Hi, I'd like you to take on a new machine for the catalogue. It takes radial-lead parts off tape (capacitors, LEDs, transistors), puts them into bare circuit boards, trims the leads and bends them underneath so nothing drops out before soldering. The buyers are small electronics assemblers who still do this by hand and mix up types and polarity. They change jobs a lot, so they want 20 part types on hand, in any order and in any of four directions. Plan on 100 machines a year.

The parts come on 18 mm tape to IEC 60286-2, with 4 mm feed holes every 12.7 mm. They have two or three leads, 0.45 to 0.7 mm thick and 2.5 or 5 mm apart over the outer ones, and bodies up to 12 mm across and 20 mm tall. The first board is 400 x 330 x 1.6 mm, with two 4.1 mm tooling holes 380 mm apart, 6 mm in from a long edge. On bigger boards we want to reach a 400 x 400 mm field. Board and holder together can weigh 20 kg. Aim for 10,000 parts an hour.

Customers have 230 V single phase, good for 3 kW, and air at 6 bar. It has to work in a bay 2 m wide and weigh no more than 1,050 kg. Someone changes boards by hand at the front all day, so keep that quick, but no hand may reach anything that's still moving; it has to pass the CE machinery rules. We machine, fabricate, paint and assemble in house, and we have regular suppliers for castings, forgings, extrusions, mouldings, rubber, gears, heat treatment, circuit boards and catalogue parts.

**Design reasoning**

**What one insertion asks**

10,000 parts an hour leaves 0.36 s for each. A 0.7 mm lead has 0.385 mm² of section. At 400 N/mm² in shear it takes 154 N to cut, and three at once take 462 N. The table carries 20 kg, and a hand may come in at the front at any moment.

**What moves, and what stands still**

| Question | Chosen | Alternative | Why it loses |
|---|---|---|---|
| Reaching the field | Board on an X-Y table, 500 mm each way | Head and clinch travel on a C-frame | Throat over 400 mm; both tool sets and the part supply must travel too |
| 20 part types | Endless chain past 20 fixed stations | Feeder row that shuttles past the head | 20 x 76.2 mm = 1.52 m, and nearly 3 m with its travel; the bay is 2 m |
| Four directions | Head and clinch turn ±90°; a rotary table adds the half turn | Table alone | 1 s a quarter turn at 90°/s, against 0.1 s at 900°/s |
| Open front | Light curtain | Door | Must be opened for every board |

The head hangs on a bridge and the clinch stands under it on the base. Each is aligned, then bolted and pinned with two 6 mm dowels. The bridge beam is a 120 x 220 x 8 mm tube, with I = 32.9 million mm⁴. Over 1,692 mm between posts, 300 N lifts its middle by FL³/48EI = 0.004 mm.

**Handing over a part within 8 mm of lead**

A station cuts off one pitch of tape, and a clip on the chain carries the part by that tab. At the head, each tool has its own level above the floor:

- tape edge: 969 mm at most
- cut: 969.5 mm
- jaws: 971.9 to 974.3 mm
- fork: 974.6 to 976.7 mm
- body: from 977 mm

The fork lets go only after the jaws have shut.

**Force needed against force given**

| Motion | Needs | Gets |
|---|---|---|
| Y, ball screw 20 x 20 | 116 kg with payload and rotor (estimate) x 5 m/s² = 580 N | 2.4 Nm x 2π x 0.9 / 0.02 m = 679 N; 2,007 N peak |
| X, same drive | Less moving mass | 679 N |
| Table turn | 1.3 kg m² (estimate) to 1.57 rad/s in 0.3 s = 6.8 Nm | 0.55 Nm x 780/50 = 8.6 Nm |
| Head slide, rack and pinion | 3 kg (estimate) x (20 + 9.8) m/s² = 90 N | 0.95 x 2.4 Nm / 0.015 m = 152 N |
| Clinch turn | 0.0016 kg m² (estimate) x 628 rad/s² = 1.0 Nm | 1.4 Nm |
| Each cutter, at 45° to the lead | 154 N x 1.41 = 218 N a lead | 295 N |
| Nipper | 462 N | 121 N x 116/26 = 540 N |
| Chain | 3 kg (estimate) x 20 m/s² = 60 N | 12 Nm / 0.038 m = 316 N |

Of three leads, one cutter meets two. Together they would take 436 N, more than its cylinder gives, so its edge is stepped by 0.9 mm, and the first lead is nearly through when the second begins. X and Y run on size 20 rails with four blocks each. The Y screw stands on 100 mm plinths, level with the rail blocks, so that its thrust doesn't tip the frame.

**An open front that stops in time**

The Y axis stops from 500 mm/s in 0.5 × 116 / 2,007 = 29 ms. With 30 ms for curtain, relay and amplifier, that is about 60 ms. A hand at 2,000 mm/s covers 120 mm in that time. One upright stick would stand only some 50 mm from the table's front at its buffer. So three sticks in each side cheek lean out from the deck, rise, and slope back to the roof. At a corner between two sticks, 500 mm/s would need 120 + 80 = 200 mm of the 208 there. So in its last 50 mm toward the front the control holds Y to 400 mm/s: it stops in 23 ms, and the corner needs 2 x 53 + 80 = 186 mm.

The back has no curtain, only fixed sheet and two drawers. The one for cut leads runs in a closed tunnel. The one for stripped tabs leaves an opening of 174 x 78 mm when it's out, and a hand through it reaches the Y frame and the chain above. The chain track slides in through a window in the back panel that leaves 55 mm free under the chain plate, enough for a hand to reach the chain. A folded plate screwed under the chain plate closes it, and the panel's edge stands only 4 mm above. Under each of the sequencer's side guards, a 32 mm gap would let fingers reach toward the knives. A strip along each station rail closes it to 4 mm, with a 12 mm slot for each station's hoses and sensor leads, 100 mm from the knives.

**Pieces for 100 machines**

| Family | Material | Process and what it asks |
|---|---|---|
| Base, bridge, sequencer frame | Mild steel S235 | Sawn tube, welded; the head's seat is milled after welding |
| Doors, panels, guards | Steel DC01 | Laser-cut and folded, with relieved corners |
| Table, head and clinch plates | Aluminium 6061-T6 | Sawn or laser-cut, then milled |
| Jaws, cutters, anvils, nipper | Tool steel O1 | Milled or turned soft, hardened, ground |
| Spindles, pinion, rack | Steel C45 | Turned or sawn, teeth cut |
| Fork, tape detents | Spring steel 301 | Laser-cut, the detents then bent |
| Cheek skins | ABS | Vacuum-formed, 3° draft |
| Chain clips | Acetal | Moulded, 0.5° draft |

Clips are the one piece with real numbers: 128 x 100 = 12,800 a year, enough for a mould. Servos, screws, rails, cylinders, valves, chain, curtain and computer are bought.

**Lines, assembly and service**

Lines to the bridge rise through 70 mm holes in the deck behind its posts. Two energy chains feed the table, one on the deck for Y and one behind the Y frame for X. Lines to the head hang with slack for its stroke and turn.

The base is welded first. The wired chassis slides in from the left, then come bridge, clinch, Y frame, table, head, sequencer, most covers and console. Side doors open on the power supply, valves and computer; the servo amplifiers and card rack stand behind the centre door, which four screws hold. Cut leads fall into a drawer that comes out at the back.

**Check against the brief**

| Target | Verdict |
|---|---|
| 100 a year | Met: apart from the clips, the cheek skins and the profile of the chain's wear strips, no piece needs a forming tool of its own |
| 20 types, any order | Met: ten stations a side |
| Four directions | Met, but the half turn waits for the table |
| Tape, leads and spans | To be tested: grooves every 1.25 mm suit both spans, but the grip on thin leads isn't proved, and the leads stand only 0.5 mm in their holes when the jaws open; if parts tip, the head must go lower |
| Leads trimmed and bent | To be tested: the cut leaves about 2 mm under the board to fold; if thin leads don't hold a part, the clinch must cut lower |
| Body 12 x 20 mm | Met: 14 mm between the jaw blades, 26 mm below the pusher |
| First board | Open: its own pair of bars holds it on two 4 mm pins, but parts centred within 12 + 11 = 23 mm of its long edges can't be clinched, nor within 12 + 20 = 32 mm if their row of leads runs along the edge. The buyer must say whether any stand there; if so, the bars must be cut away at those places |
| 400 x 400 mm field | Missed: the travel of 500 mm and the table's window of 534 mm reach it, but no bars hold a bigger board yet. The buyer must name its size and tooling holes, and the bars must then be designed to clear the notch blocks and the clinch |
| 20 kg | Met by the drives, as above |
| 10,000 parts an hour | Missed: the strokes in sequence take 0.51 s, so 7,000 at best, without valve delays. The other 0.15 s would take servos instead of air cylinders, and strokes that overlap; that this is enough, and stays within 3 kW, must still be shown. Is it worth the price to the buyer? |
| 230 V, 3 kW | Not shown: ratings add up to 3.3 kW, but the axes rarely peak together. The draw over a full cycle must be worked out; above 3 kW, the control must stagger the axes |
| 6 bar air | To be tested: cylinder forces are worked out at 6 bar, without friction or losses in valves and hoses. The nipper needs 462 / 540 x 6 = 5.1 bar at its piston; if friction leaves less, it needs a bigger bore |
| 2 m bay | Met: about 1.92 m with the console swung forward, doors shut |
| 1,050 kg | Missed: about 1,199 kg by estimate, 14% over. 60 mm tubes with 4 mm walls, not 6, save 30 m x 2.73 kg/m = 82 kg; top plate and bridge must lose the other 67 and whatever this table's other changes add, and stiffness and threads be worked out anew |
| CE machinery rules | Missed with the next row; the risk assessment and the performance level of curtain and stops (ISO 13849-1) are also still to be worked out |
| Safe, quick board change | Missed: a turning table may run on for 0.25 s (estimate) after a stop, with 0.55 Nm / 0.025 m = 22 N at its rim. The disc needs a spring-applied brake, sized to stop it before a hand gets there. At the back, a hand can reach the Y frame and the chain where the tab drawer comes out; the drawer needs a safety switch, in series with the stop buttons, that opens as soon as it's pulled. The curtain's distances are to be tested: 135 mm to the nearest moving part at the lower stick against 2 x 53 = 106 needed, and 208 against 186 at a corner. So is the time to change a board, which three latches under thumb screws hold. None of this table's changes is in the model below yet, and the lighter frame, the brake, the drawer's switch, the bars for bigger boards, the power draw, the risk assessment and performance level, and the buyer's answers on the rate and on parts near the first board's edges hold up its release |

Some weak spots remain. The curtain's beams pass close to deck and tray, so both are painted matt; whether they still reflect a beam past a hand must be tried with a test rod, and baffles added if they do. Beyond about 460 x 460 mm the control keeps the clinch down, or it would hit the table. The bars reach 12 mm in under the board's long edges, so the clinch can't work there or close beside them, which stays open as the table says. The jaws swing outward to let go, so tall neighbours along that line go in later.

design.py (build123d, millimetres) builds the pieces and their assembly, and ends with product, the parts list, where each made piece names the folder of its shop programs. Part 1 of 8:

FILE: design.py
"""Radial-lead insertion machine: X-Y-rotary table, one head, cut and clinch, and a 20-station sequencer."""

import math
from functools import cache

from build123d import *


# The machine's datum is where the insertion axis meets the floor. The pieces of one unit share that unit's origin.

# ======================================================================== features that many pieces share
RIGHT, LEFT, REAR, FRONT, UP, DOWN = (1, 0, 0), (-1, 0, 0), (0, 1, 0), (0, -1, 0), (0, 0, 1), (0, 0, -1)
SIDES = (-1, 1)
CUT = Mode.SUBTRACT
STANDING = (Align.CENTER, Align.CENTER, Align.MIN)
HANGING = (Align.CENTER, Align.CENTER, Align.MAX)
HERE = Location()
PITCH = {3: 0.5, 4: 0.7, 5: 0.8, 6: 1, 8: 1.25, 10: 1.5, 12: 1.75, 16: 2, 20: 2.5}  # ISO 261, coarse
CLEARANCE = {3: 3.4, 4: 4.5, 5: 5.5, 6: 6.6, 8: 9, 10: 11, 16: 16.5}  # ISO 273
WIDE_CLEARANCE = {4: 4.8, 5: 5.8, 6: 7}  # ISO 273, coarse: for long rows of screws in sheet
COUNTERBORE = {3: 6.5, 4: 8, 5: 10, 6: 11, 8: 15, 10: 18}
LEAD_IN = 0.5  # chamfer at the mouth of a seat and on the end of a shaft
RUNNING = 0.04  # a running fit's play, which comes off the shaft
DOWEL_D, DOWEL_L = 6, 20  # ISO 2338; the holes are reamed together once the unit is aligned
ROD_TAP = 14  # depth of the thread for a cylinder's rod
SHEET = 1.5
BEND = 2  # inside radius of the bends in thin sheet


def facing(point, way):
    """A place at the point, with its z axis along the way."""
    return Plane(point, z_dir=way).location


def spot(place, *point):
    """A point of a unit, seen from the machine's datum."""
    return [round(v, 3) for v in (place * Pos(*point)).position]


def heading(place, way):
    """A direction of a unit, seen from the machine's datum."""
    return [round(v, 4) + 0 for v in (place * Pos(*way)).position - place.position]


def polar(radius, angle):
    return radius * math.cos(math.radians(angle)), radius * math.sin(math.radians(angle))


def block(x, y, z, mode=Mode.ADD):
    """A box. Each size is (from, to), or a width about zero."""
    spans = [size if isinstance(size, tuple) else (-size / 2, size / 2) for size in (x, y, z)]
    with Locations(tuple(sum(span) / 2 for span in spans)):
        Box(*(abs(b - a) for a, b in spans), mode=mode)


def boss(d, foot, way, length):
    with Locations(facing(foot, way)):
        Cylinder(d / 2, length, align=STANDING)


def bore(d, mouth, way, depth, lead_in=False):
    with Locations(facing(mouth, way)):
        Cylinder(d / 2, depth, align=STANDING, mode=CUT)
        if lead_in:
            Cone(d / 2 + LEAD_IN, d / 2, LEAD_IN, align=STANDING, mode=CUT)


def tap(d, mouth, way, depth):
    """A blind thread, with its core hole running on for the tap's lead."""
    bore(d, mouth, way, depth)
    bore(round(d - PITCH[d], 1), mouth, way, depth + 2 * PITCH[d])


def outline(plane, corners):
    """A sketch through corners (u, v), or (u, v, radius) where one is rounded."""
    with BuildSketch(plane) as sketch:
        Polygon(*[corner[:2] for corner in corners], align=None)
        for u, v, radius in (corner for corner in corners if len(corner) == 3):
            fillet(sketch.vertices().sort_by_distance((u, v, 0))[0], radius)
    return sketch.sketch


def rounded(plane, u, v, radius):
    """A sketch of a rectangle with round corners, (from, to) each way."""
    return outline(plane, [(u[0], v[0], radius), (u[1], v[0], radius), (u[1], v[1], radius), (u[0], v[1], radius)])


def prism(sketch, way, length, mode=Mode.ADD):
    extrude(sketch, length, dir=way, mode=mode)


def turned(profile):
    """A body of revolution about z, from (diameter, z) corners."""
    revolve(outline(Plane.XZ, [(d / 2, z, *radius) for d, z, *radius in profile]), Axis.Z)


def folded(plane, path, thickness=SHEET):
    """The section of a bent sheet. The path is its outer face, with the metal on the left; a corner may give its inside radius."""
    points = [Vector(p[:2]) for p in path]
    normals = [Vector(0, 0, 1).cross(b - a).normalized() for a, b in zip(points, points[1:])]
    outer, inner = [], []
    for k, point in enumerate(points):
        before, after = normals[max(k - 1, 0)], normals[min(k, len(normals) - 1)]
        other = point + (before + after) * (thickness / (1 + before.dot(after)))
        inside = path[k][2] if len(path[k]) == 3 else max(BEND, thickness)
        radii = [(inside + thickness,), (inside,)][:: 1 if before.cross(after).Z > 0 else -1] if 0 < k < len(points) - 1 else [(), ()]
        outer.append((point.X, point.Y, *radii[0]))
        inner.append((other.X, other.Y, *radii[1]))
    return outline(plane, outer + inner[::-1])


def across(x):
    """The sketch plane at x; its u is y and its v is z."""
    return Plane.YZ.offset(x)


def upright(y):
    """The sketch plane at y; its u is x and its v is z."""
    return Plane.XZ.offset(-y)


def level(z):
    return Plane.XY.offset(z)


def box_tube(width, height, wall, length):
    """A hollow section from z = 0 up."""
    with BuildSketch() as section:
        RectangleRounded(width, height, 2 * wall)
        RectangleRounded(width - 2 * wall, height - 2 * wall, wall, mode=CUT)
    prism(section.sketch, UP, length)


def female(d, mouths, way, depth, pitch=None):
    """The tapped holes of a bought part."""
    return [{"male": False, "d": d, "pitch": pitch or PITCH[d], "from": list(mouth), "to": list(Vector(mouth) + Vector(way) * depth)} for mouth in mouths]


def male(d, foot, way, length, pitch=None):
    return [{**female(d, [foot], way, length, pitch)[0], "male": True}]


# ======================================================================== screws
HEADS = {"ISO4762": "Cap screw", "ISO7380": "Button screw", "ISO4026": "Set screw", "ISO4028": "Dog screw"}
CAP, BUTTON, SET, DOG = HEADS
DOG_POINT = {4: (2.5, 2), 5: (3.5, 2.5)}  # ISO 4028: diameter and length
SHOULDER_SCREWS = {3: (4, 7, 1.8, 4.5), 6: (8, 13, 3.1, 7)}  # DIN 923: shoulder, head, its height, length of the thread
CAP_HEAD = {3: 5.5, 4: 7, 5: 8.5, 6: 10, 8: 13, 10: 16, 16: 24}
BUTTON_HEAD = {3: 5.7, 4: 7.6, 5: 9.5, 6: 10.5}
KEY = {3: 2.5, 4: 3, 5: 4, 6: 5, 8: 6, 10: 8, 16: 14}


@cache
def make_screw(standard, d, length):
    with BuildPart() as screw:
        turned([(0, 0), (d, 0), (d, -length + 0.1 * d), (0.8 * d, -length), (0, -length)])
        top, key = {CAP: (d, KEY[d]), BUTTON: (0.55 * d, 0.6 * d)}.get(standard, (0, 0.5 * d))
        if standard == DOG:
            block(2 * d, 2 * d, (-length, DOG_POINT[d][1] - length), CUT)
            boss(DOG_POINT[d][0] - 0.02, (0, 0, -length), UP, DOG_POINT[d][1])
        if standard == CAP:
            Cylinder(CAP_HEAD[d] / 2, top, align=STANDING)
        if standard == BUTTON:
            turned([(0, 0), (BUTTON_HEAD[d], 0), (BUTTON_HEAD[d], 0.15 * top), (0.8 * BUTTON_HEAD[d], 0.65 * top), (0.8 * d, top), (0, top)])
        with BuildSketch(level(top)):
            RegularPolygon(key / 2, 6, major_radius=False)
        extrude(amount=-0.45 * d, mode=CUT)
    return screw.part


@cache
def make_shoulder_screw(d, length):
    """From the face on which its shoulder seats; the shoulder is 0.1 longer than what turns on it."""
    shoulder, head, height, thread = SHOULDER_SCREWS[d]
    top = length + 0.1 + height
    with BuildPart() as screw:
        turned([(0, -thread), (d, -thread), (d, 0), (shoulder - RUNNING, 0), (shoulder - RUNNING, top - height), (head, top - height), (head, top), (0, top)])
        block(head, 0.25 * d, (top - height / 2, top), CUT)
    return screw.part


class Screws:
    """Like screws that go in together. Their heads bear at the points and look to one side, in each of the units at which they stand."""

    sets = []

    def __init__(self, standard, d, length, side, points, at=(HERE,), on="frame", sunk=0):
        self.standard, self.d, self.length, self.on, self.sunk = standard, d, length, on, sunk
        self.places = [unit * facing(point, side) for unit in at for point in points]
        self.piece = f"{HEADS[standard]} M{d}x{length}"
        before = sum(len(other.places) for other in Screws.sets if other.piece == self.piece)
        self.names = [f"{self.piece}-{before + k + 1}" for k in range(len(self.places))]
        Screws.sets.append(self)

    def seen_from(self, place):
        return [place.inverse() * own for own in self.places]


def screws(standard, d, length):
    """All copies of one size."""
    return [place * make_screw(standard, d, length) for s in Screws.sets if (s.standard, s.d, s.length) == (standard, d, length) for place in s.places]


def holes(piece, *places, clear=(), tapped=(), blind=(), sizes=CLEARANCE):
    """Clearance holes with their counterbores, and through or blind threads, for the screws that meet the piece at any of its places."""
    box = piece.part.bounding_box()
    seen = set()
    for kind, sets in (("clear", clear), ("tapped", tapped), ("blind", blind)):
        for s, at in ((s, at) for s in sets for place in places for at in s.seen_from(place)):
            head, tip = at.position, (at * Pos(0, 0, -s.length)).position
            way, key = (tip - head).normalized(), (kind, *(round(v, 2) + 0 for v in (*head, *tip)))
            if key in seen or any(max(a, b) < low or min(a, b) > high for a, b, low, high in zip(head, tip, box.min, box.max)):
                continue
            seen.add(key)
            if kind == "clear":
                bore(sizes[s.d], head, way, s.length)
                if s.sunk:
                    bore(COUNTERBORE[s.d], head, -way, s.sunk)
            elif kind == "tapped":
                bore(s.d, head - way * 2, way, s.length + 14)
            else:
                tap(s.d, head, way, s.length + 2 * PITCH[s.d])


# ======================================================================== base frame and bridge
WIDTH = 1800
DECK_Z, DECK_T, PLATE_T = 625, 2, 10
PLATE_Z = DECK_Z - DECK_T  # top of the machined plate on which every unit stands
ROOF_Z = 1380
TUBE, TUBE_WALL = 60, 6  # the frame's hollow section
FRAME_X = WIDTH / 2 - SHEET
LEG_X, LEG_Y = FRAME_X - TUBE / 2, (-680, 800)
FRAME_FRONT, FRAME_REAR = LEG_Y[0] - TUBE / 2, LEG_Y[1] + TUBE / 2
FRAME_Z = (100, PLATE_Z - PLATE_T)
LOW_Z, HIGH_Z, CROWN_Z = FRAME_Z[0] + TUBE / 2, FRAME_Z[1] - TUBE / 2, ROOF_Z - SHEET - TUBE / 2  # the middles of the rails
BEARER_Y = (-300, 170)  # rails under the top plate
RAIL_ROW = (-744, -454, -200, 200, 454, 744)  # M6 holes in every long rail
SIDE_ROW = (-560, 60, 680)
FLOOR_T = 4
FLOOR_Z = FRAME_Z[0] + TUBE + FLOOR_T
MULLION_X = 296.5
FOOT_M, FOOT_D, FOOT_H, FOOT_STUD, FOOT_PLATE_T, MID_FOOT_X = 20, 80, 35, 64, 20, 330
POST, POST_WALL, POST_X = (60, 120), 6, 846
BEAM, BEAM_WALL, BEAM_FACE, BEAM_Z = (120, 220), 8, 110, 1040
BEAM_Y, BEAM_TOP, BRIDGE_X = BEAM_FACE + BEAM[0] / 2, BEAM_Z + BEAM[1], POST_X + POST[0] / 2
POST_FOOT = (100, 200, 16)
BEAM_SPARES = [(-608, 1232), (-518, 1232), (-608, 1071), (-518, 1071), (-577, 1203), (-560, 1203), (499, 1186), (768, 1186)]  # M6, for options
HEAD_PAD = (236, 1)  # width and depth of the head's seat, milled in the welded bridge
BEAM_CLAMPS = (126, 70)  # the beam is bolted to the mill's table through four holes that the head covers
RISER_HOLE, RISER_AT = 70, (795, 340)  # where the bridge's cables pass the deck, outside the Y frame's path
WELL = ((-152, 239), (-130, 780))  # the deck's opening for the clinch and the Y drive
WELL_HOLE_AT = (30, 240)

LEGS = [Pos(side * LEG_X, y, FRAME_Z[0]) for y in LEG_Y for side in SIDES]
UPRIGHTS = [Pos(side * LEG_X, LEG_Y[1], PLATE_Z) for side in SIDES]
MULLIONS = [Pos(side * MULLION_X, LEG_Y[0], FRAME_Z[0] + TUBE) * Rot(0, 0, 90 - 90 * side) for side in SIDES]
LONG_RAILS = [
    Plane((TUBE / 2 - LEG_X, y, z), x_dir=row, z_dir=RIGHT).location
    for y, z, row in ((LEG_Y[0], LOW_Z, DOWN), (LEG_Y[0], HIGH_Z, DOWN), (LEG_Y[1], LOW_Z, REAR), (LEG_Y[1], HIGH_Z, REAR), (BEARER_Y[0], LOW_Z, UP), (BEARER_Y[0], HIGH_Z, FRONT), (BEARER_Y[1], HIGH_Z, DOWN), (LEG_Y[1], CROWN_Z, REAR))
]
SIDE_RAILS = [Plane((side * LEG_X, LEG_Y[0] + TUBE / 2, z), x_dir=(side, 0, 0), z_dir=REAR).location for z in (LOW_Z, HIGH_Z) for side in SIDES]
BASE_FEET = [(side * LEG_X, y) for y in LEG_Y for side in SIDES] + [(side * MID_FOOT_X, LEG_Y[0]) for side in SIDES]
TOP_PLATE = Pos(0, 0, PLATE_Z)
FLOOR = Pos(0, 0, FLOOR_Z)
POST_FEET = [Pos(side * (BRIDGE_X - POST_FOOT[0] / 2), BEAM_Y, PLATE_Z) * Rot(0, 0, 90 - 90 * side) for side in SIDES]
POSTS = [Pos(side * POST_X, BEAM_Y, PLATE_Z + POST_FOOT[2]) * Rot(0, 0, 90 - 90 * side) for side in SIDES]
CROSS_BEAM = Plane((-BRIDGE_X, BEAM_Y, BEAM_Z + BEAM[1] / 2), x_dir=REAR, z_dir=RIGHT).location

POST_SCREWS = Screws(CAP, 10, 25, UP, [(x, y, POST_FOOT[2]) for x in (-32, -6) for y in (-80, 80)], POST_FEET)


def make_leg():
    with BuildPart() as leg:
        box_tube(TUBE, TUBE, TUBE_WALL, FRAME_Z[1] - FRAME_Z[0])
    return leg.part


def make_upright():
    with BuildPart() as tube:
        box_tube(TUBE, TUBE, TUBE_WALL, ROOF_Z - SHEET - PLATE_Z)
        holes(tube, *UPRIGHTS, tapped=[*SIDE_PANEL_SCREWS, LOWER_BACK_SCREWS, UPPER_BACK_SCREWS])
    return tube.part


def make_mullion():
    with BuildPart() as tube:
        box_tube(TUBE, TUBE, TUBE_WALL, FRAME_Z[1] - FRAME_Z[0] - 2 * TUBE)
        holes(tube, MULLIONS[1], tapped=[CENTRE_DOOR_SCREWS[1]])
    return tube.part


def make_long_rail():
    length = 2 * LEG_X - TUBE
    with BuildPart() as tube:
        box_tube(TUBE, TUBE, TUBE_WALL, length)
        for x in RAIL_ROW:
            bore(6, (TUBE / 2, 0, length / 2 + x), LEFT, TUBE_WALL)
    return tube.part


def make_side_rail():
    with BuildPart() as tube:
        box_tube(TUBE, TUBE, TUBE_WALL, LEG_Y[1] - LEG_Y[0] - TUBE)
        holes(tube, SIDE_RAILS[1], tapped=[SIDE_PANEL_SCREWS[1]])
    return tube.part


def make_foot_plate():
    with BuildPart() as plate:
        prism(rounded(level(0), (-TUBE / 2, TUBE / 2), (-TUBE / 2, TUBE / 2), TUBE_WALL), DOWN, FOOT_PLATE_T)
        Hole(FOOT_M / 2)
    return plate.part


def make_levelling_foot():
    with BuildPart() as foot:
        turned([(0, 0), (FOOT_D, 0), (FOOT_D, 6, 2), (36, 18), (24, 22), (FOOT_M, 22), (FOOT_M, FOOT_H + FOOT_STUD - 1), (FOOT_M - 2, FOOT_H + FOOT_STUD), (0, FOOT_H + FOOT_STUD)])
        with BuildSketch(level(FOOT_H)):
            RegularPolygon(12, 6, major_radius=False)
        extrude(amount=-10)
    return foot.part


NUTS = {4: (7, 3.2), 8: (13, 6.8), 10: (16, 8.4), 20: (30, 18)}  # ISO 4032: across flats, height


@cache
def make_nut(d):
    with BuildPart() as nut:
        with BuildSketch():
            RegularPolygon(NUTS[d][0] / 2, 6, major_radius=False)
            Circle(d / 2, mode=CUT)
        extrude(amount=NUTS[d][1])
    return nut.part


def make_floor_pan():
    with BuildPart() as pan:
        block(2 * LEG_X - TUBE - 4, (FRAME_FRONT + 10, FRAME_REAR - 10), (-FLOOR_T, 0))
        for side in SIDES:
            block((side * MULLION_X - TUBE / 2 - 5, side * MULLION_X + TUBE / 2 + 5), (FRAME_FRONT, FRAME_FRONT + TUBE + 5), 3 * FLOOR_T, CUT)
        bore(EARTH_HOLE, (FLOOR.inverse() * EARTH_STUDS[2]).position, DOWN, FLOOR_T)
        holes(pan, FLOOR, clear=[CHASSIS_FOOT_SCREWS], tapped=[TRANSFORMER_SCREWS, COMPUTER_SCREWS, SCRAP_COVER_SCREWS])
    return pan.part


def make_top_plate():
    with BuildPart() as plate:
        block(2 * FRAME_X, (FRAME_FRONT, FRAME_REAR), (-PLATE_T, 0))
        for x, y in ((x, y) for x in ((-690, -350), (350, 690)) for y in ((-610, -360), (-240, 110), (230, 660))):  # service windows
            prism(rounded(level(0), (x[0], Y_CARRIER_X - 50) if min(x[0], y[0]) > 0 else x, y, 40), DOWN, PLATE_T, CUT)
        for x, y in (((-220, 60), (300, 720)), ((-220, 220), (-610, -360))):
            prism(rounded(level(0), x, y, 40), DOWN, PLATE_T, CUT)
        for at in CLINCH_DOWELS:
            bore(DOWEL_D, (at.position.X, at.position.Y, 0), DOWN, PLATE_T)
        for side in SIDES:
            bore(RISER_HOLE, (side * RISER_AT[0], RISER_AT[1], 0), DOWN, PLATE_T)
            block((side * (CORE_X - 4), side * (CORE_X + 7)), (CORE_TAB[0] - 1, CORE_TAB[1] + 1), 3 * PLATE_T, CUT)
        bore(RISER_HOLE, (*WELL_HOLE_AT, 0), DOWN, PLATE_T)
        bore(SCRAP_TUBE[0] + 7, (0, 0, 0), DOWN, PLATE_T)
        holes(plate, TOP_PLATE, tapped=[POST_SCREWS, BED_SCREWS, HOUSING_SCREWS[0], CLINCH_BASE_SCREWS, DECK_SCREWS, Y_ANCHOR_SCREWS[0]])
    return plate.part


def make_post_foot():
    with BuildPart() as plate:
        prism(rounded(level(0), (-POST_FOOT[0] / 2, POST_FOOT[0] / 2), (-POST_FOOT[1] / 2, POST_FOOT[1] / 2), 8), UP, POST_FOOT[2])
        for at in POST_SCREWS.seen_from(POST_FEET[1])[4:]:
            bore(CLEARANCE[10], at.position, DOWN, POST_FOOT[2])
    return plate.part


def make_post():
    with BuildPart() as tube:
        box_tube(*POST, POST_WALL, BEAM_Z - PLATE_Z - POST_FOOT[2])
        holes(tube, POSTS[1], tapped=[CORE_SCREWS[1]])
    return tube.part


def make_cross_beam():
    with BuildPart() as tube:
        box_tube(*BEAM, BEAM_WALL, 2 * BRIDGE_X)
        block((-BEAM[0] / 2, HEAD_PAD[1] - BEAM[0] / 2), BEAM[1], (BRIDGE_X - HEAD_PAD[0] / 2, BRIDGE_X + HEAD_PAD[0] / 2), CUT)
        for at in HEAD_DOWELS:
            bore(DOWEL_D, (CROSS_BEAM.inverse() * at).position, RIGHT, DOWEL_L + 2)
        for x, z in BEAM_SPARES:
            bore(6, (-BEAM[0] / 2, z - BEAM_Z - BEAM[1] / 2, BRIDGE_X + x), RIGHT, BEAM_WALL)
        with Locations(Plane((0, 0, BRIDGE_X), x_dir=UP, z_dir=RIGHT)), GridLocations(2 * BEAM_CLAMPS[0], 2 * BEAM_CLAMPS[1], 2, 2):
            Cylinder(CLEARANCE[6] / 2, BEAM[0], mode=CUT)
        holes(tube, CROSS_BEAM, tapped=[HEAD_MOUNT_SCREWS, RIB_SCREWS, CONSOLE_POST_SCREWS, BEAM_VALVE_SCREWS, SOCKET_SCREWS])
    return tube.part


# ======================================================================== covers
FACE_Y = -790  # the plane of the doors
ROUND = 30  # the cabinet's front edges
PIVOT_X, PIVOT_Y = 866, FACE_Y + ROUND
SEAM_X, SEAM = 330, 4  # between the doors
DOOR_Z, DOOR_RETURN = (134, 550), 18
DOOR_W, DOOR_H = PIVOT_X - SEAM_X - SEAM / 2, DOOR_Z[1] - DOOR_Z[0]
SIDE_BAY_X = PIVOT_X - DOOR_W / 2
LUG_T, PIVOT_PIN = 5, (8, 6, 6, 9.5)  # ISO 7379: shoulder, its length, thread, its length
LOCK_X, LOCK_Z, LOCK_M, LOCK_REACH = 356, 329, 12, 36
WINDOW = ((683, 848), (429, 539))
LOUVRE_X, LOUVRE_TOP, LOUVRE_PITCH, LOUVRES, LOUVRE_W = (683, 843), 404, 15, 6, 7
STRIP_BACK = PIVOT_Y + 38
STRIP_SLOT, STRIP_SLOT_Z, STRIP_SLOT_INSET = (100, 3), 577, 90
KICK_TOP, KICK_SET, KICK_SLOT, KICK_PITCH = 132, 24, (26, 11), 49
CHEEK_T, CHEEK_EDGE, CHEEK_WALL, CHEEK_DRAFT, CORE_T, GLUE_LINE = 45, 8, 3, 3, 3, 0.1
RIM_TAPE_T = 1  # foam tape between the steel core and each ABS rim
CHEEK_BACK = -47
CHEEK = [(CHEEK_BACK, DECK_Z, 12), (CHEEK_BACK, ROOF_Z, 12), (-810, ROOF_Z, 20), (-930, 963, 60), (-925, 762, 30), (-742, DECK_Z, 30)]
CORE_X, CORE_TAB = BRIDGE_X, (-660, -580)
CORE_WINDOWS = ((-720, -150), (720, 960), (1040, 1290), 40)  # y, z of the lower and of the upper, corner radius
LIP_Y, LIP_Z, BROW_Y = -472, (1309, 1339), -402  # the roof's front lip, and where its slope ends
BAY_X = WIDTH / 2 - CHEEK_T  # half the opening
LIP_BAR, LIP_BAR_WALL, LIP_SCREW_Z = 25, 4, 1324
RIB_X, RIB_T = 560, 3
HOOD_TOP, HOOD_FOOT_X, HOOD_Y, HOOD_Z = 266, 305, (-330, 40), 1451
CHAIN_WINDOW = (500, 935, 1006)  # half width, from, to
FAN_AT, FAN_PITCH = [(-560, 400), (560, 400)], 105
ISOLATOR_AT, GLAND_AT, AIR_UNIT_AT, AIR_HOLE_AT, SEQUENCER_HOLE_AT, EARTH_AT = (-720, 480), (-720, 250), (720, 380), (715, 490), (0, 470), (-640, 250)
SMALL_GROMMET, LARGE_GROMMET, CLINCH_HOLE, EARTH_HOLE = 20, 44, 8.7, 6.4

DOORS = [Pos(side * PIVOT_X, PIVOT_Y, DOOR_Z[0]) for side in SIDES]
CENTRE_DOOR = Pos(0, FACE_Y, DOOR_Z[0])
LUGS = [Pos(side * PIVOT_X, PIVOT_Y, z) for side in SIDES for z in (KICK_TOP, DOOR_Z[1] - LUG_T + 0.5)]
PIVOT_BRACKETS = [Pos(side * PIVOT_X, PIVOT_Y, z) for side in SIDES for z in (KICK_TOP - LUG_T, DOOR_Z[1] + 1)]
PIVOT_PINS = [facing((side * PIVOT_X, PIVOT_Y, z), way) for side in SIDES for z, way in ((KICK_TOP, UP), (DOOR_Z[1] + 1, DOWN))]
LOCKS = [Plane((side * LOCK_X, FACE_Y, LOCK_Z), x_dir=(-side, 0, 0), z_dir=FRONT).location for side in SIDES]
SIDE_STRIPS = [Pos(side * SIDE_BAY_X, FACE_Y, DECK_Z) for side in SIDES]
CENTRE_STRIP = Pos(0, FACE_Y, DECK_Z)
SIDE_KICKS = [Pos(side * SIDE_BAY_X, FACE_Y, FRAME_Z[0]) for side in SIDES]
CENTRE_KICK = Pos(0, FACE_Y, FRAME_Z[0])
CORNERS = [Pos(-PIVOT_X, PIVOT_Y, DECK_Z - ROUND), Plane((PIVOT_X, PIVOT_Y, DECK_Z - ROUND), x_dir=LEFT, z_dir=FRONT).location]
DECK = Pos(0, 0, PLATE_Z)
CORES = [Pos(CORE_X + CORE_T / 2, 0, 0).inverse(), Pos(CORE_X + CORE_T / 2, 0, 0)]
SIDE_PANELS = [Pos(side * (FRAME_X + SHEET / 2), 0, 0) for side in SIDES]
BACK = Pos(0, FRAME_REAR, 0)
ROOF = Pos(0, LIP_Y, ROOF_Z)
HOOD = Pos(0, HOOD_Y[0], HOOD_Z)
ROOF_BAR = Plane((-BAY_X + 5, LIP_Y + SHEET + LIP_BAR / 2, LIP_SCREW_Z), x_dir=REAR, z_dir=RIGHT).location
RIBS = [Pos(side * RIB_X, BEAM_Y, BEAM_TOP) for side in SIDES]
ROOF_NUTS = [facing((side * (FRAME_X - SHEET), y, ROOF_Z - 20), (-side, 0, 0)) for side in SIDES for y in (0, 380)]

STRIP_SCREWS = Screws(BUTTON, 6, 10, DOWN, [(x, LEG_Y[0], HIGH_Z - TUBE / 2 - SHEET) for x in RAIL_ROW])
KICK_SCREWS = Screws(BUTTON, 6, 10, DOWN, [(x, LEG_Y[0], FRAME_Z[0] - SHEET) for x in RAIL_ROW])
CENTRE_DOOR_SCREWS = [Screws(BUTTON, 6, 10, (side, 0, 0), [(side * (SEAM_X - SEAM / 2), LEG_Y[0], z) for z in (220, 500)]) for side in SIDES]
CAM_SCREWS = [Screws(CAP, 3, 6, DOWN, [(0, 0, -31)], [lock], f"{side} lock") for lock, side in zip(LOCKS, ("left", "right"))]
DECK_SCREWS = Screws(BUTTON, 5, 10, UP, [(side * 740, y, DECK_Z) for side in SIDES for y in (-635, 20, 720)])
CORE_SCREWS = [Screws(CAP, 6, 12, (side, 0, 0), [(side * (CORE_X + CORE_T), BEAM_Y + y, z) for y in (-35, 35) for z in (690, 1000)]) for side in SIDES]
SIDE_PANEL_SCREWS = [
    Screws(BUTTON, 6, 10, (side, 0, 0), [(side * WIDTH / 2, y, z) for y, z in [(y, z) for y in SIDE_ROW for z in (LOW_Z, HIGH_Z)] + [(LEG_Y[1], 960), (LEG_Y[1], 1300)] + [(at.position.Y, at.position.Z) for at in ROOF_NUTS[:2]]])
    for side in SIDES
]
LOWER_BACK_SCREWS = Screws(BUTTON, 6, 10, REAR, [(x, SHEET, z) for x, z in [(RAIL_ROW[0], LOW_Z), (RAIL_ROW[-1], LOW_Z), *((x, HIGH_Z) for x in RAIL_ROW), (-LEG_X, 900), (LEG_X, 900)]], [BACK])
UPPER_BACK_SCREWS = Screws(BUTTON, 6, 10, REAR, [(side * LEG_X, SHEET, z) for side in SIDES for z in (1000, 1240)], [BACK])
CROWN_SCREWS = Screws(BUTTON, 6, 10, REAR, [(x, 2 * SHEET, CROWN_Z) for x in RAIL_ROW], [BACK])
LIP_SCREWS = Screws(BUTTON, 4, 8, FRONT, [(side * x, LIP_Y, LIP_SCREW_Z) for side in SIDES for x in (365, 615, 838)])
HOOD_SCREWS = Screws(BUTTON, 4, 8, FRONT, [(side * 287, LIP_Y - SHEET, LIP_SCREW_Z) for side in SIDES])
GUARD_STUDS = Screws(CAP, 6, 12, DOWN, [(side * 345, LIP_Y + SHEET + LIP_BAR / 2, LIP_SCREW_Z - LIP_BAR / 2) for side in SIDES])  # a front guard can be hung on these
RIB_SCREWS = Screws(CAP, 6, 12, UP, [(16, y, RIB_T) for y in (-30, 30)], RIBS)


def door_skin(side):
    """A side door about its pivot: a pan whose outer edge is rolled round the cabinet's corner."""
    path = [(-ROUND, 3), (-ROUND, -ROUND, ROUND - SHEET), (DOOR_W, -ROUND), (DOOR_W, DOOR_RETURN - ROUND)]
    path = path if side < 0 else [(-x, *rest) for x, *rest in path[::-1]]
    corner = BEND + SHEET + 1
    prism(folded(level(corner), path), UP, DOOR_H - 2 * corner)
    prism(folded(across(-side * 40), [(DOOR_RETURN - ROUND, DOOR_H), (-ROUND, DOOR_H), (-ROUND, 0), (DOOR_RETURN - ROUND, 0)]), (-side, 0, 0), DOOR_W - 40 - corner)
    for z in (0, DOOR_H - corner):  # the rolled edge runs the door's whole height
        prism(folded(level(z), [path[0], path[1], (36, -ROUND)] if side < 0 else [(-36, -ROUND), path[2], path[3]]), UP, corner)
    bore(LOCK_M + 0.3, (side * (LOCK_X - PIVOT_X), -ROUND, LOCK_Z - DOOR_Z[0]), REAR, SHEET)


def make_left_door():
    with BuildPart() as door:
        door_skin(-1)
    return door.part


def make_right_door():
    with BuildPart() as door:
        door_skin(1)
        prism(rounded(upright(-ROUND), [x - PIVOT_X for x in WINDOW[0]], [z - DOOR_Z[0] for z in WINDOW[1]], 4), REAR, SHEET, CUT)
        with BuildSketch(upright(-ROUND)):
            with Locations((sum(LOUVRE_X) / 2 - PIVOT_X, LOUVRE_TOP - DOOR_Z[0] - LOUVRE_PITCH * (LOUVRES - 1) / 2)):
                with GridLocations(1, LOUVRE_PITCH, 1, LOUVRES):
                    SlotOverall(LOUVRE_X[1] - LOUVRE_X[0], LOUVRE_W)
        extrude(amount=-SHEET, mode=CUT)
    return door.part


def make_centre_door():
    half, corner, reach = SEAM_X - SEAM / 2, BEND + SHEET + 1, LEG_Y[0] + 15 - FACE_Y
    with BuildPart() as door:
        prism(folded(level(corner), [(-half, reach), (-half, 0), (half, 0), (half, reach)]), UP, DOOR_H - 2 * corner)
        prism(folded(across(corner - half), [(DOOR_RETURN, DOOR_H), (0, DOOR_H), (0, 0), (DOOR_RETURN, 0)]), RIGHT, 2 * (half - corner))
        block(WIDTH, (FRAME_FRONT - FACE_Y - 5, reach), (0, FLOOR_Z + 8 - DOOR_Z[0]), CUT)  # clears the bottom rail
        block(WIDTH, (26, 33), (LOCK_Z - DOOR_Z[0] - 32, LOCK_Z - DOOR_Z[0] + 32), CUT)  # the locks' cams turn into these slots
        holes(door, CENTRE_DOOR, clear=CENTRE_DOOR_SCREWS)
    return door.part


def make_door_lug():
    with BuildPart() as lug:
        Cylinder(ROUND - SHEET, LUG_T, align=STANDING)
        Hole((PIVOT_PIN[0] + 0.3) / 2)
    return lug.part


def make_pivot_bracket():
    with BuildPart() as bracket:
        prism(outline(level(0), [(-12, -12, 11), (12, -12, 11), (12, FRAME_FRONT - PIVOT_Y), (-12, FRAME_FRONT - PIVOT_Y)]), UP, LUG_T)
        Hole(PIVOT_PIN[2] / 2)
    return bracket.part


def make_pivot_screw():
    d, shoulder, thread, length = PIVOT_PIN
    with BuildPart() as screw:
        turned([(0, -length), (thread, -length), (thread, 0), (d - 0.03, 0), (d - 0.03, shoulder), (13, shoulder), (13, shoulder + 5.5), (0, shoulder + 5.5)])
    return screw.part


def make_lock_barrel():
    with BuildPart() as barrel:
        turned([(8.2, 2), (13, 2), (15, 0), (LOCK_M, 0), (LOCK_M, -27.8), (8.2, -27.8)])
    return barrel.part


def make_lock_spindle():
    with BuildPart() as spindle:
        boss(8, (0, 0, 1.5), DOWN, 29.5)
        block(5, 5, (-31, -28))
        with BuildSketch(level(1.5)):
            RegularPolygon(2.5, 6, major_radius=False)
        extrude(amount=-5, mode=CUT)
        bore(3, (0, 0, -31), UP, 8)
    return spindle.part


def make_lock_cam():
    with BuildPart() as cam:
        prism(rounded(level(-28), (-7, LOCK_REACH), (-6, 6), 5), DOWN, 3)
        block(5.05, 5.05, (-31, -28), CUT)
    return cam.part


def strip(width, place):
    """The rounded strip over a door, screwed to the underside of the top rail."""
    low, tongue = HIGH_Z - TUBE / 2 - SHEET - DECK_Z, width / 2 - 90
    with BuildPart() as part:
        prism(folded(across(-width / 2), [(STRIP_BACK - FACE_Y, 0), (0, 0, ROUND - SHEET), (0, low), (LEG_Y[0] + 15 - FACE_Y, low)]), RIGHT, width)
        for side in SIDES:
            block((side * tongue, side * width), (16, 200), (low - 1, low + 5), CUT)
        with BuildSketch(upright(0)):
            with Locations(*[(side * (width / 2 - STRIP_SLOT_INSET), STRIP_SLOT_Z - DECK_Z) for side in SIDES]):
                SlotOverall(*STRIP_SLOT)
        extrude(amount=-SHEET, mode=CUT)
        holes(part, place, clear=[STRIP_SCREWS])
    return part.part


def make_side_strip():
    return strip(DOOR_W, SIDE_STRIPS[1])


def make_centre_strip():
    return strip(2 * SEAM_X - SEAM, CENTRE_STRIP)


def kick_strip(width, slots, place):
    """The slotted air inlet under a door."""
    top, knee = Vector(0, 0, KICK_TOP - SHEET - FRAME_Z[0]), Vector(0, KICK_SET, -SHEET)
    with BuildPart() as part:
        prism(folded(across(-width / 2), [(top.Y, top.Z), (knee.Y, knee.Z), (LEG_Y[0] + 15 - FACE_Y, knee.Z)]), RIGHT, width)
        for side in SIDES:
            block((side * (width / 2 - 45), side * width), (FRAME_FRONT - FACE_Y - 10, 200), 10, CUT)  # clears the feet
        with BuildSketch(Plane(top + (knee - top) * 0.42, x_dir=RIGHT, z_dir=(knee - top).cross(Vector(RIGHT)))):
            with GridLocations(KICK_PITCH, 1, slots, 1):
                SlotOverall(*KICK_SLOT)
        extrude(amount=2 * SHEET, both=True, mode=CUT)
        holes(part, place, clear=[KICK_SCREWS])
    return part.part


def make_side_kick_strip():
    return kick_strip(DOOR_W, 10, SIDE_KICKS[1])


def make_centre_kick_strip():
    return kick_strip(2 * SEAM_X - SEAM, 12, CENTRE_KICK)


def make_strip_corner():
    """The ball corner at the end of a side strip; its tongue is glued into the strip."""
    leg, wall, tongue = STRIP_BACK - PIVOT_Y, 4, 12
    with BuildPart() as corner:
        for radius, mode in ((ROUND, Mode.ADD), (ROUND - wall, CUT)):
            Sphere(radius, rotation=(0, 90, 0), mode=mode)
            with Locations(facing((0, 0, 0), REAR), facing((0, 0, 0), DOWN)):
                Cylinder(radius, leg, align=STANDING, mode=mode)
            block(2 * radius, (0, leg), (-leg, 0), mode)
            if mode == Mode.ADD:
                block((0, ROUND), 3 * leg, 3 * leg, CUT)
                inside = ROUND - SHEET - 0.1
                prism(outline(across(0), [(leg, inside), (-inside, inside, inside), (-inside, -leg), (leg, -leg)]), RIGHT, tongue)
        prism(outline(across(0), [(leg, ROUND - wall), (wall - ROUND, ROUND - wall, ROUND - wall), (wall - ROUND, -leg), (leg, -leg)]), RIGHT, tongue, CUT)
        block((-ROUND + wall, ROUND), (0, leg), (-leg, 0), CUT)
    return corner.part


def make_deck():
    with BuildPart() as deck:
        block(2 * FRAME_X - 1, (STRIP_BACK + 0.5, LEG_Y[1] - TUBE / 2 - 8), (0, DECK_T))
        prism(rounded(level(0), WELL[0], (WELL[1][0], WELL[1][1] + 20), 10), UP, DECK_T, CUT)
        for at in BED_FEET:
            x, y = at.position.X, at.position.Y
            block((x - BED_FOOT[0] / 2 - 1, x + BED_FOOT[0] / 2 + 1), (y - BED_FOOT[1] / 2 - 1, y + BED_FOOT[1] / 2 + 1), (0, DECK_T), CUT)
        for side in SIDES:
            block((side * (BRIDGE_X - POST_FOOT[0] - 2), side * WIDTH), (BEAM_Y - POST_FOOT[1] / 2 - 2, BEAM_Y + POST_FOOT[1] / 2 + 2), (0, DECK_T), CUT)
            block((side * (CORE_X - 0.2), side * (CORE_X + CORE_T + 0.2)), (CORE_TAB[0] - 1, CORE_TAB[1] + 1), (0, DECK_T), CUT)
            bore(RISER_HOLE, (side * RISER_AT[0], RISER_AT[1], 0), UP, DECK_T)
        holes(deck, DECK, clear=[DECK_SCREWS, Y_ANCHOR_SCREWS[0]], sizes=WIDE_CLEARANCE)
    return deck.part


def cheek_form(side, wall=0):
    """Half of a cheek's body, on one side of its core; with a wall, the room inside it."""
    start = CORE_T / 2 + RIM_TAPE_T
    depth = CHEEK_T / 2 - start - wall
    with BuildPart() as form:
        section = outline(across(side * start), CHEEK)
        section = offset(section, -wall, mode=Mode.PRIVATE) if wall else section
        extrude(section, depth, dir=(side, 0, 0), taper=CHEEK_DRAFT)
        fillet(form.faces().sort_by(Axis.X)[-1 if side > 0 else 0].edges(), CHEEK_EDGE - wall)
    return form.part


def cheek_shell(side):
    with BuildPart() as shell:
        add(cheek_form(side))
        add(cheek_form(side, CHEEK_WALL), mode=CUT)
    return shell.part


def make_left_cheek_shell():
    return cheek_shell(-1)


def make_right_cheek_shell():
    return cheek_shell(1)


def make_rim_tape():
    """Laid round a shell's rim, it lets the ABS grow on the steel"""
    with BuildPart() as tape:
        section = outline(across(-RIM_TAPE_T / 2), CHEEK)
        prism(section, RIGHT, RIM_TAPE_T)
        prism(offset(section, -CHEEK_WALL, mode=Mode.PRIVATE), RIGHT, RIM_TAPE_T, CUT)
    return tape.part


def make_cheek_core():
    """The steel plate between a cheek's two shells, bolted to the post"""
    with BuildPart() as core:
        prism(outline(across(-CORE_T / 2), CHEEK), RIGHT, CORE_T)
        block(CORE_T, (CHEEK_BACK - 20, BEAM_Y + POST[1] / 2), (PLATE_Z + POST_FOOT[2] + 10, BEAM_TOP))
        block(CORE_T, CORE_TAB, (PLATE_Z - 8, DECK_Z + 10))
        (front, rear), lower, (low, high), radius = CORE_WINDOWS
        prism(rounded(across(-CORE_T / 2), (front, rear), lower, radius), RIGHT, CORE_T, CUT)
        prism(outline(across(-CORE_T / 2), [(land_edge(low), low, radius / 2), (rear, low, radius), (rear, high, radius), (land_edge(high), high, radius)]), RIGHT, CORE_T, CUT)
        holes(core, CORES[1], clear=[CORE_SCREWS[1]], tapped=[CURTAIN_SCREWS[1]])
    return core.part


def make_side_panel():
    low, step = HIGH_Z - TUBE / 2, STRIP_BACK + 1
    with BuildPart() as panel:
        prism(outline(across(-SHEET / 2), [(PIVOT_Y, FRAME_Z[0]), (FRAME_REAR, FRAME_Z[0]), (FRAME_REAR, ROOF_Z), (CHEEK_BACK + 2, ROOF_Z), (CHEEK_BACK + 2, DECK_Z - 1), (step, DECK_Z - 1), (step, low), (PIVOT_Y, low)]), RIGHT, SHEET)
        holes(panel, SIDE_PANELS[1], clear=[SIDE_PANEL_SCREWS[1]])
    return panel.part


def make_lower_back_panel():
    with BuildPart() as panel:
        block(2 * FRAME_X, (0, SHEET), (FRAME_Z[0], CHAIN_WINDOW[1]))
        with BuildSketch(upright(0)):
            with Locations(*FAN_AT):
                with GridLocations(1, 12, 1, 8):
                    SlotOverall(88, 7)
        extrude(amount=-SHEET, mode=CUT)
        for (x, z), d in ((ISOLATOR_AT, 22.5), (GLAND_AT, 20.5), (SEQUENCER_HOLE_AT, LARGE_GROMMET), (AIR_HOLE_AT, SMALL_GROMMET), (EARTH_AT, EARTH_HOLE)):
            bore(d, (x, 0, z), REAR, SHEET)
        for place, (width, _, height) in ((TAPE_BIN_AT, TAPE_BIN), (BIN_AT, BIN)):
            with Locations((place.position.X, 0, place.position.Z - 0.5)):
                Box(width + 4, 3 * SHEET, height + 3, align=STANDING, mode=CUT)
        holes(panel, BACK, clear=[LOWER_BACK_SCREWS, TIE_SCREWS, FAN_SCREWS, AIR_UNIT_SCREWS])
    return panel.part


def make_upper_back_panel():
    with BuildPart() as panel:
        block(2 * FRAME_X, (0, SHEET), (CHAIN_WINDOW[1] + 1, ROOF_Z - 5))
        prism(rounded(upright(0), (-CHAIN_WINDOW[0], CHAIN_WINDOW[0]), (CHAIN_WINDOW[1] - 20, CHAIN_WINDOW[2]), 10), REAR, SHEET, CUT)
        holes(panel, BACK, clear=[UPPER_BACK_SCREWS, CROWN_SCREWS])
    return panel.part


def roof_height(y):
    """The top of the roof over its front slope."""
    return min(ROOF_Z, LIP_Z[1] + (y - LIP_Y) * (ROOF_Z - LIP_Z[1]) / (BROW_Y - LIP_Y))


def make_roof():
    rear, skirt = FRAME_REAR + 2 * SHEET - LIP_Y, FRAME_X
    with BuildPart() as roof:
        prism(folded(across(1 - BAY_X), [(rear, -55), (rear, 0), (BROW_Y - LIP_Y, 0), (0, LIP_Z[1] - ROOF_Z), (0, LIP_Z[0] - ROOF_Z)]), RIGHT, 2 * BAY_X - 2)
        prism(folded(upright(CHEEK_BACK + 2 - LIP_Y), [(skirt, -36), (skirt, 0), (-skirt, 0), (-skirt, -36)]), REAR, LEG_Y[1] - TUBE / 2 - CHEEK_BACK - 6)
        block(2 * skirt, (LEG_Y[1] - TUBE / 2 - LIP_Y - 1, rear - 7), (-SHEET, 0))
        prism(rounded(level(0), (10 - HOOD_TOP, HOOD_TOP - 10), (HOOD_Y[0] - LIP_Y, HOOD_Y[1] - LIP_Y - 20), 15), DOWN, SHEET, CUT)  # under the hood
        prism(rounded(level(0), (CONSOLE_X - POST[0] / 2 - 2, CONSOLE_X + POST[0] / 2 + 2), (BEAM_FACE - POST[1] - 2 - LIP_Y, BEAM_FACE + 2 - LIP_Y), 6), DOWN, SHEET, CUT)
        slope = Plane((BOX_X, 0, LIP_Z[1] - ROOF_Z), x_dir=RIGHT, z_dir=(0, LIP_Z[1] - ROOF_Z, BROW_Y - LIP_Y))
        prism(rounded(slope, (4 - BOX_W / 2, BOX_W / 2 - 4), (15, 40), 3), -slope.z_dir, SHEET, CUT)  # the control panel goes in here
        for (x, y), d in ((TOWER_AT, 28), (BOX_HOLE_AT, LARGE_GROMMET), (CONSOLE_HOLE_AT, LARGE_GROMMET)):  # cable holes
            bore(d, (x, y - LIP_Y, 0), DOWN, SHEET)
        for nut in ROOF_NUTS:
            bore(CLINCH_HOLE, (ROOF.inverse() * nut).position, heading(nut, DOWN), SHEET)
        holes(roof, ROOF, clear=[LIP_SCREWS], sizes=WIDE_CLEARANCE)
        holes(roof, ROOF, clear=[HOOD_SCREWS, CROWN_SCREWS, TOWER_SCREWS, BOX_BACK_SCREWS])
    return roof.part


def make_clinch_nut():
    with BuildPart() as nut:
        turned([(6, -0.9), (CLINCH_HOLE, -0.9), (CLINCH_HOLE, 0), (11, 0), (11, 4), (6, 4)])
    return nut.part


def flange(middle, outward, width, angle, leg):
    """A flange bent down from the top face of a sheet. leg(plane) gives its corners; the plane's v runs away from the bend."""
    edge = Vector(outward).cross(Vector(UP))
    hinge = Axis(Vector(middle) - Vector(UP) * (BEND + SHEET), -edge)
    revolve(outline(Plane(middle, x_dir=edge, z_dir=-Vector(outward)), [(-width / 2, -SHEET), (width / 2, -SHEET), (width / 2, 0), (-width / 2, 0)]), hinge, angle)
    plane = Plane(hinge.position + (Vector(UP) * (BEND + SHEET)).rotate(Axis((0, 0, 0), -edge), angle), x_dir=edge, z_dir=Vector(UP).rotate(Axis((0, 0, 0), -edge), angle))
    prism(outline(plane, [(-width / 2, 0), (width / 2, 0), *leg(plane)]), -plane.z_dir, SHEET)

def make_hood():
    depth, drop = HOOD_Y[1] - HOOD_Y[0], HOOD_Z - LIP_Z[1]
    nose, flare = (LIP_Y - SHEET - HOOD_Y[0], 0.5 - drop), (HOOD_FOOT_X - HOOD_TOP) / drop
    tilt = math.degrees(math.atan2(1, flare))
    setback, gap = (BEND + SHEET) * math.tan(math.radians(tilt / 2)), 2
    with BuildPart() as hood:
        prism(folded(across(-HOOD_FOOT_X), [(depth, ROOF_Z - HOOD_Z), (depth, 0), (0, 0), nose, (nose[0], LIP_Z[0] - HOOD_Z)]), RIGHT, 2 * HOOD_FOOT_X)
        slope, run = Plane((0, 0, 0), x_dir=RIGHT, z_dir=(0, nose[1], -nose[0])), math.hypot(*nose)
        for side in SIDES:  # front and back are trimmed to the sides' flare
            top, foot, far = side * (HOOD_TOP - setback - 0.5), side * (HOOD_FOOT_X - gap), side * 2 * HOOD_FOOT_X
            prism(outline(upright(2), [(top, 1), (top, -5), (foot, 3 - drop), (far, 3 - drop), (far, 1)]), REAR, depth, CUT)
            extrude(outline(slope, [(top, 20), (top, -5), (foot, 5 - run), (foot, -2 * run), (far, -2 * run), (far, 20)]), 40, both=True, mode=CUT)
        block(2 * (HOOD_TOP - setback), (5, depth - 5), (-SHEET, 0))
        for side in SIDES:
            foot = [(depth - 1, ROOF_Z), (BROW_Y - HOOD_Y[0], ROOF_Z), (LIP_Y + 22 - HOOD_Y[0], roof_height(LIP_Y + 22)), (-3, HOOD_Z - 6)]
            points = [(side * (HOOD_TOP + flare * (HOOD_Z - z)), y, z + 0.8 - HOOD_Z) for y, z in foot]
            flange((side * (HOOD_TOP - setback), depth / 2, 0), (side, 0, 0), depth - 10, tilt, lambda plane: [tuple(plane.to_local_coords(Vector(p)))[:2] for p in points[::-side]])
        holes(hood, HOOD, clear=[HOOD_SCREWS])
    return hood.part


def make_roof_bar():
    with BuildPart() as bar:
        box_tube(LIP_BAR, LIP_BAR, LIP_BAR_WALL, 2 * BAY_X - 10)
        for at in (at for s in (LIP_SCREWS, HOOD_SCREWS) for at in s.seen_from(ROOF_BAR)):
            bore(4, at.position, RIGHT, 8)
        for at in GUARD_STUDS.seen_from(ROOF_BAR):
            bore(GUARD_STUDS.d, at.position, heading(at, DOWN), LIP_BAR_WALL)
    return bar.part


def make_roof_rib():
    """Stands on the cross beam and carries the roof and its front bar."""
    front, top = LIP_Y + SHEET + LIP_BAR - BEAM_Y, ROOF_Z - SHEET - BEAM_TOP
    with BuildPart() as rib:
        prism(folded(upright(-50), [(-RIB_T, 60), (-RIB_T, 0), (30, 0)], RIB_T), REAR, 100)
        low = LIP_SCREW_Z - LIP_BAR / 2 - BEAM_TOP
        prism(outline(across(-RIB_T), [(-50, 20), (50, 20), (50, top - 30), (300, top - 20), (300, top), (BROW_Y + 15 - BEAM_Y, top), (front, low + LIP_BAR + 4), (front, low), (-50, low + 10, 8)]), RIGHT, RIB_T)
        holes(rib, RIBS[1], clear=[RIB_SCREWS])
    return rib.part


# ======================================================================== control box, lamp tower and console
BOX_X, BOX_W, BOX_TOP, BOX_R, BOX_Y = 585, 404, 1465, 20, (LIP_Y + 10, -250)
BOX_HOLE_AT = (BOX_X, BOX_Y[1] - 70)  # for the buttons' cable
BOX_BACK_T, BEZEL_T, BEZEL_EDGE, BEZEL_WINDOW = 2, 10, 5, ((-175, 179), (1362, 1443))
PANEL_T, BUTTON_Z, STOP_X, KEY_X, BUTTONS_X, BUTTON_PITCH, KEY_RIB = 2, 1407, -130, 133, -2, 22, 3.2
PANEL_NUT_H = 6
TOWER_AT, POLE_D, POLE_TOP, LAMP_D, LAMP_H, LAMP_BASE, LAMP_CAP = (210, 100), 22, 1729, 56, 42, 38, 52
CONSOLE_X, CONSOLE_Y, CONSOLE_POST_Z, ARM_Z = -828, -820, 1072, (1476, 1596)
CONSOLE_BOLT_Z, CONSOLE_ACCESS, CONSOLE_HOLE_AT = (1101, 1208), 24, (-770, -300)
ARM_PLATE_T, NOSE_T, FRICTION_T, CONSOLE_SWING, STOP_PIN_R, STOP_PIN = 8, 3, 4, 90, 21, (10, 32)
STOP_PIN_SEAT = STOP_PIN[0] - 0.03  # reamed under size, for a press fit
# The console's screw clamps a steel sleeve to the link, and all three turn together
PIVOT_SLEEVE, THRUST_WASHER, LOCK_WASHER = (22, 6), (22, 38, 1.5), (17, 25.4, 3.4)
PIVOT_PLAY = 0.4  # room for the knuckle's powder coat; the console's overhang presses disc and washer on the knuckle
SLEEVE_L = FRICTION_T + ARM_PLATE_T + THRUST_WASHER[2] + PIVOT_PLAY
LINK = (395, 60, 40)
LINK_TOP = ARM_Z[0] - FRICTION_T
MONITOR_X, MONITOR_W, MONITOR_TILT, MONITOR_CHIN = 315, 370, 10, (103, 51)  # its foot from the pivot; its front edge from its foot
TRAY_T, TRAY_X, TRAY_DROP, TRAY_SLOPE, TRAY_RUN, TRAY_Y = 3, (230, 448), 116, 6, 225, (-140, 140, 310)
CHANNEL, TRAY_HOLE_AT = (350, 44, 20), (TRAY_X[1], 0, -53)

BOX = Pos(BOX_X, BOX_Y[0], ROOF_Z)
STOP, KEY_SWITCH, *BUTTONS = [Plane((BOX_X + x, BOX_Y[0], BUTTON_Z), x_dir=RIGHT, z_dir=FRONT).location for x in (STOP_X, KEY_X, *(BUTTONS_X + (k - 1.5) * BUTTON_PITCH for k in range(4)))]
TOWER = Pos(*TOWER_AT, ROOF_Z)
LAMPS = [Pos(*TOWER_AT, POLE_TOP + LAMP_BASE + k * LAMP_H) for k in range(5)]
CONSOLE_POST = Pos(CONSOLE_X, BEAM_FACE - POST[1] / 2, CONSOLE_POST_Z)
ARM = Plane((CONSOLE_X, CONSOLE_Y + POST[0] / 2, sum(ARM_Z) / 2), x_dir=LEFT, z_dir=REAR).location
KNUCKLE = Pos(CONSOLE_X, CONSOLE_Y, ARM_Z[0])
SWING = Pos(CONSOLE_X, CONSOLE_Y, LINK_TOP)
MONITOR = SWING * Pos(MONITOR_X, 0, TRAY_T)
KEYBOARD = SWING * Pos(TRAY_X[1], (TRAY_Y[0] + TRAY_Y[2]) / 2, TRAY_T - TRAY_DROP) * Rot(0, TRAY_SLOPE, 0)
TUBE_FACE = Pos(MONITOR_CHIN[0], 0, MONITOR_CHIN[1]) * Rot(0, MONITOR_TILT, 0)  # the monitor's front, from its foot

PANEL_SCREWS = Screws(BUTTON, 4, 6, REAR, [(x, PANEL_T, z - ROOF_Z) for x in (-187, 189) for z in (1392, 1425)], [BOX])
BOX_BACK_SCREWS = Screws(BUTTON, 6, 10, DOWN, [(x, BOX_Y[1] - BOX_Y[0] - 18, -SHEET) for x in (-120, 120)], [BOX])
BOX_NUTS = [at * Rot(180, 0, 0) * Pos(0, 0, SHEET + BOX_BACK_T) for at in BOX_BACK_SCREWS.places]
TOWER_SCREWS = Screws(BUTTON, 5, 10, DOWN, [(*polar(24, a), -SHEET) for a in (90, 210, 330)], [TOWER])
CONSOLE_POST_SCREWS = Screws(CAP, 8, 16, FRONT, [(CONSOLE_X, BEAM_FACE - POST_WALL, z) for z in CONSOLE_BOLT_Z])
CONSOLE_BOLT = Screws(CAP, 16, 55, UP, [(0, 0, SLEEVE_L + PIVOT_SLEEVE[1] + LOCK_WASHER[2])], [SWING], "console")
CHANNEL_SCREWS = Screws(BUTTON, 5, 10, DOWN, [(x, 0, -LINK[2] - SHEET) for x in (40, 240)], [SWING], "console")
KEYBOARD_SCREWS = Screws(BUTTON, 5, 10, DOWN, [(80, y, -TRAY_T) for y in (-150, 150)], [KEYBOARD], "console")


def box_outline(y, inset=0):
    """The control box seen from the front, standing on the roof at y."""
    half, top, low = BOX_W / 2 - inset, BOX_TOP - ROOF_Z - inset, roof_height(y) - ROOF_Z
    return [(half, low), (half, top, BOX_R - inset), (-half, top, BOX_R - inset), (-half, low)]


def make_box_wrap():
    path = [(*corner[:2], *(r - SHEET for r in corner[2:])) for corner in box_outline(BOX_Y[0])]
    with BuildPart() as wrap:
        prism(folded(upright(0), path), REAR, BOX_Y[1] - BOX_Y[0])
        prism(outline(across(-BOX_W), [(0, path[0][1]), (BROW_Y - BOX_Y[0], 0), (BOX_W, 0), (BOX_W, path[0][1])]), RIGHT, 2 * BOX_W, CUT)  # follows the roof
    return wrap.part


def make_box_bezel():
    with BuildPart() as bezel:
        prism(outline(upright(0), box_outline(BOX_Y[0])), FRONT, BEZEL_T)
        fillet(bezel.faces().sort_by(Axis.Y)[0].edges().sort_by(Axis.Z)[1:], BEZEL_EDGE)
        prism(rounded(upright(0), BEZEL_WINDOW[0], [z - ROOF_Z for z in BEZEL_WINDOW[1]], BOX_R), FRONT, BEZEL_T, CUT)
        holes(bezel, BOX, blind=[PANEL_SCREWS])
    return bezel.part


def make_box_panel():
    with BuildPart() as panel:
        prism(rounded(upright(0), (8 - BOX_W / 2, BOX_W / 2 - 6), (BEZEL_WINDOW[1][0] - ROOF_Z - 6, BEZEL_WINDOW[1][1] - ROOF_Z + 6), 8), REAR, PANEL_T)
        for at, d in zip((STOP, KEY_SWITCH, *BUTTONS), (22.3, 22.3, *4 * [16.2])):
            x, _, z = (BOX.inverse() * at).position
            bore(d, (x, 0, z), REAR, PANEL_T)
            block((x - KEY_RIB / 2, x + KEY_RIB / 2), (0, PANEL_T), (z, z + d / 2 + 1.8), CUT)
        holes(panel, BOX, clear=[PANEL_SCREWS])
    return panel.part
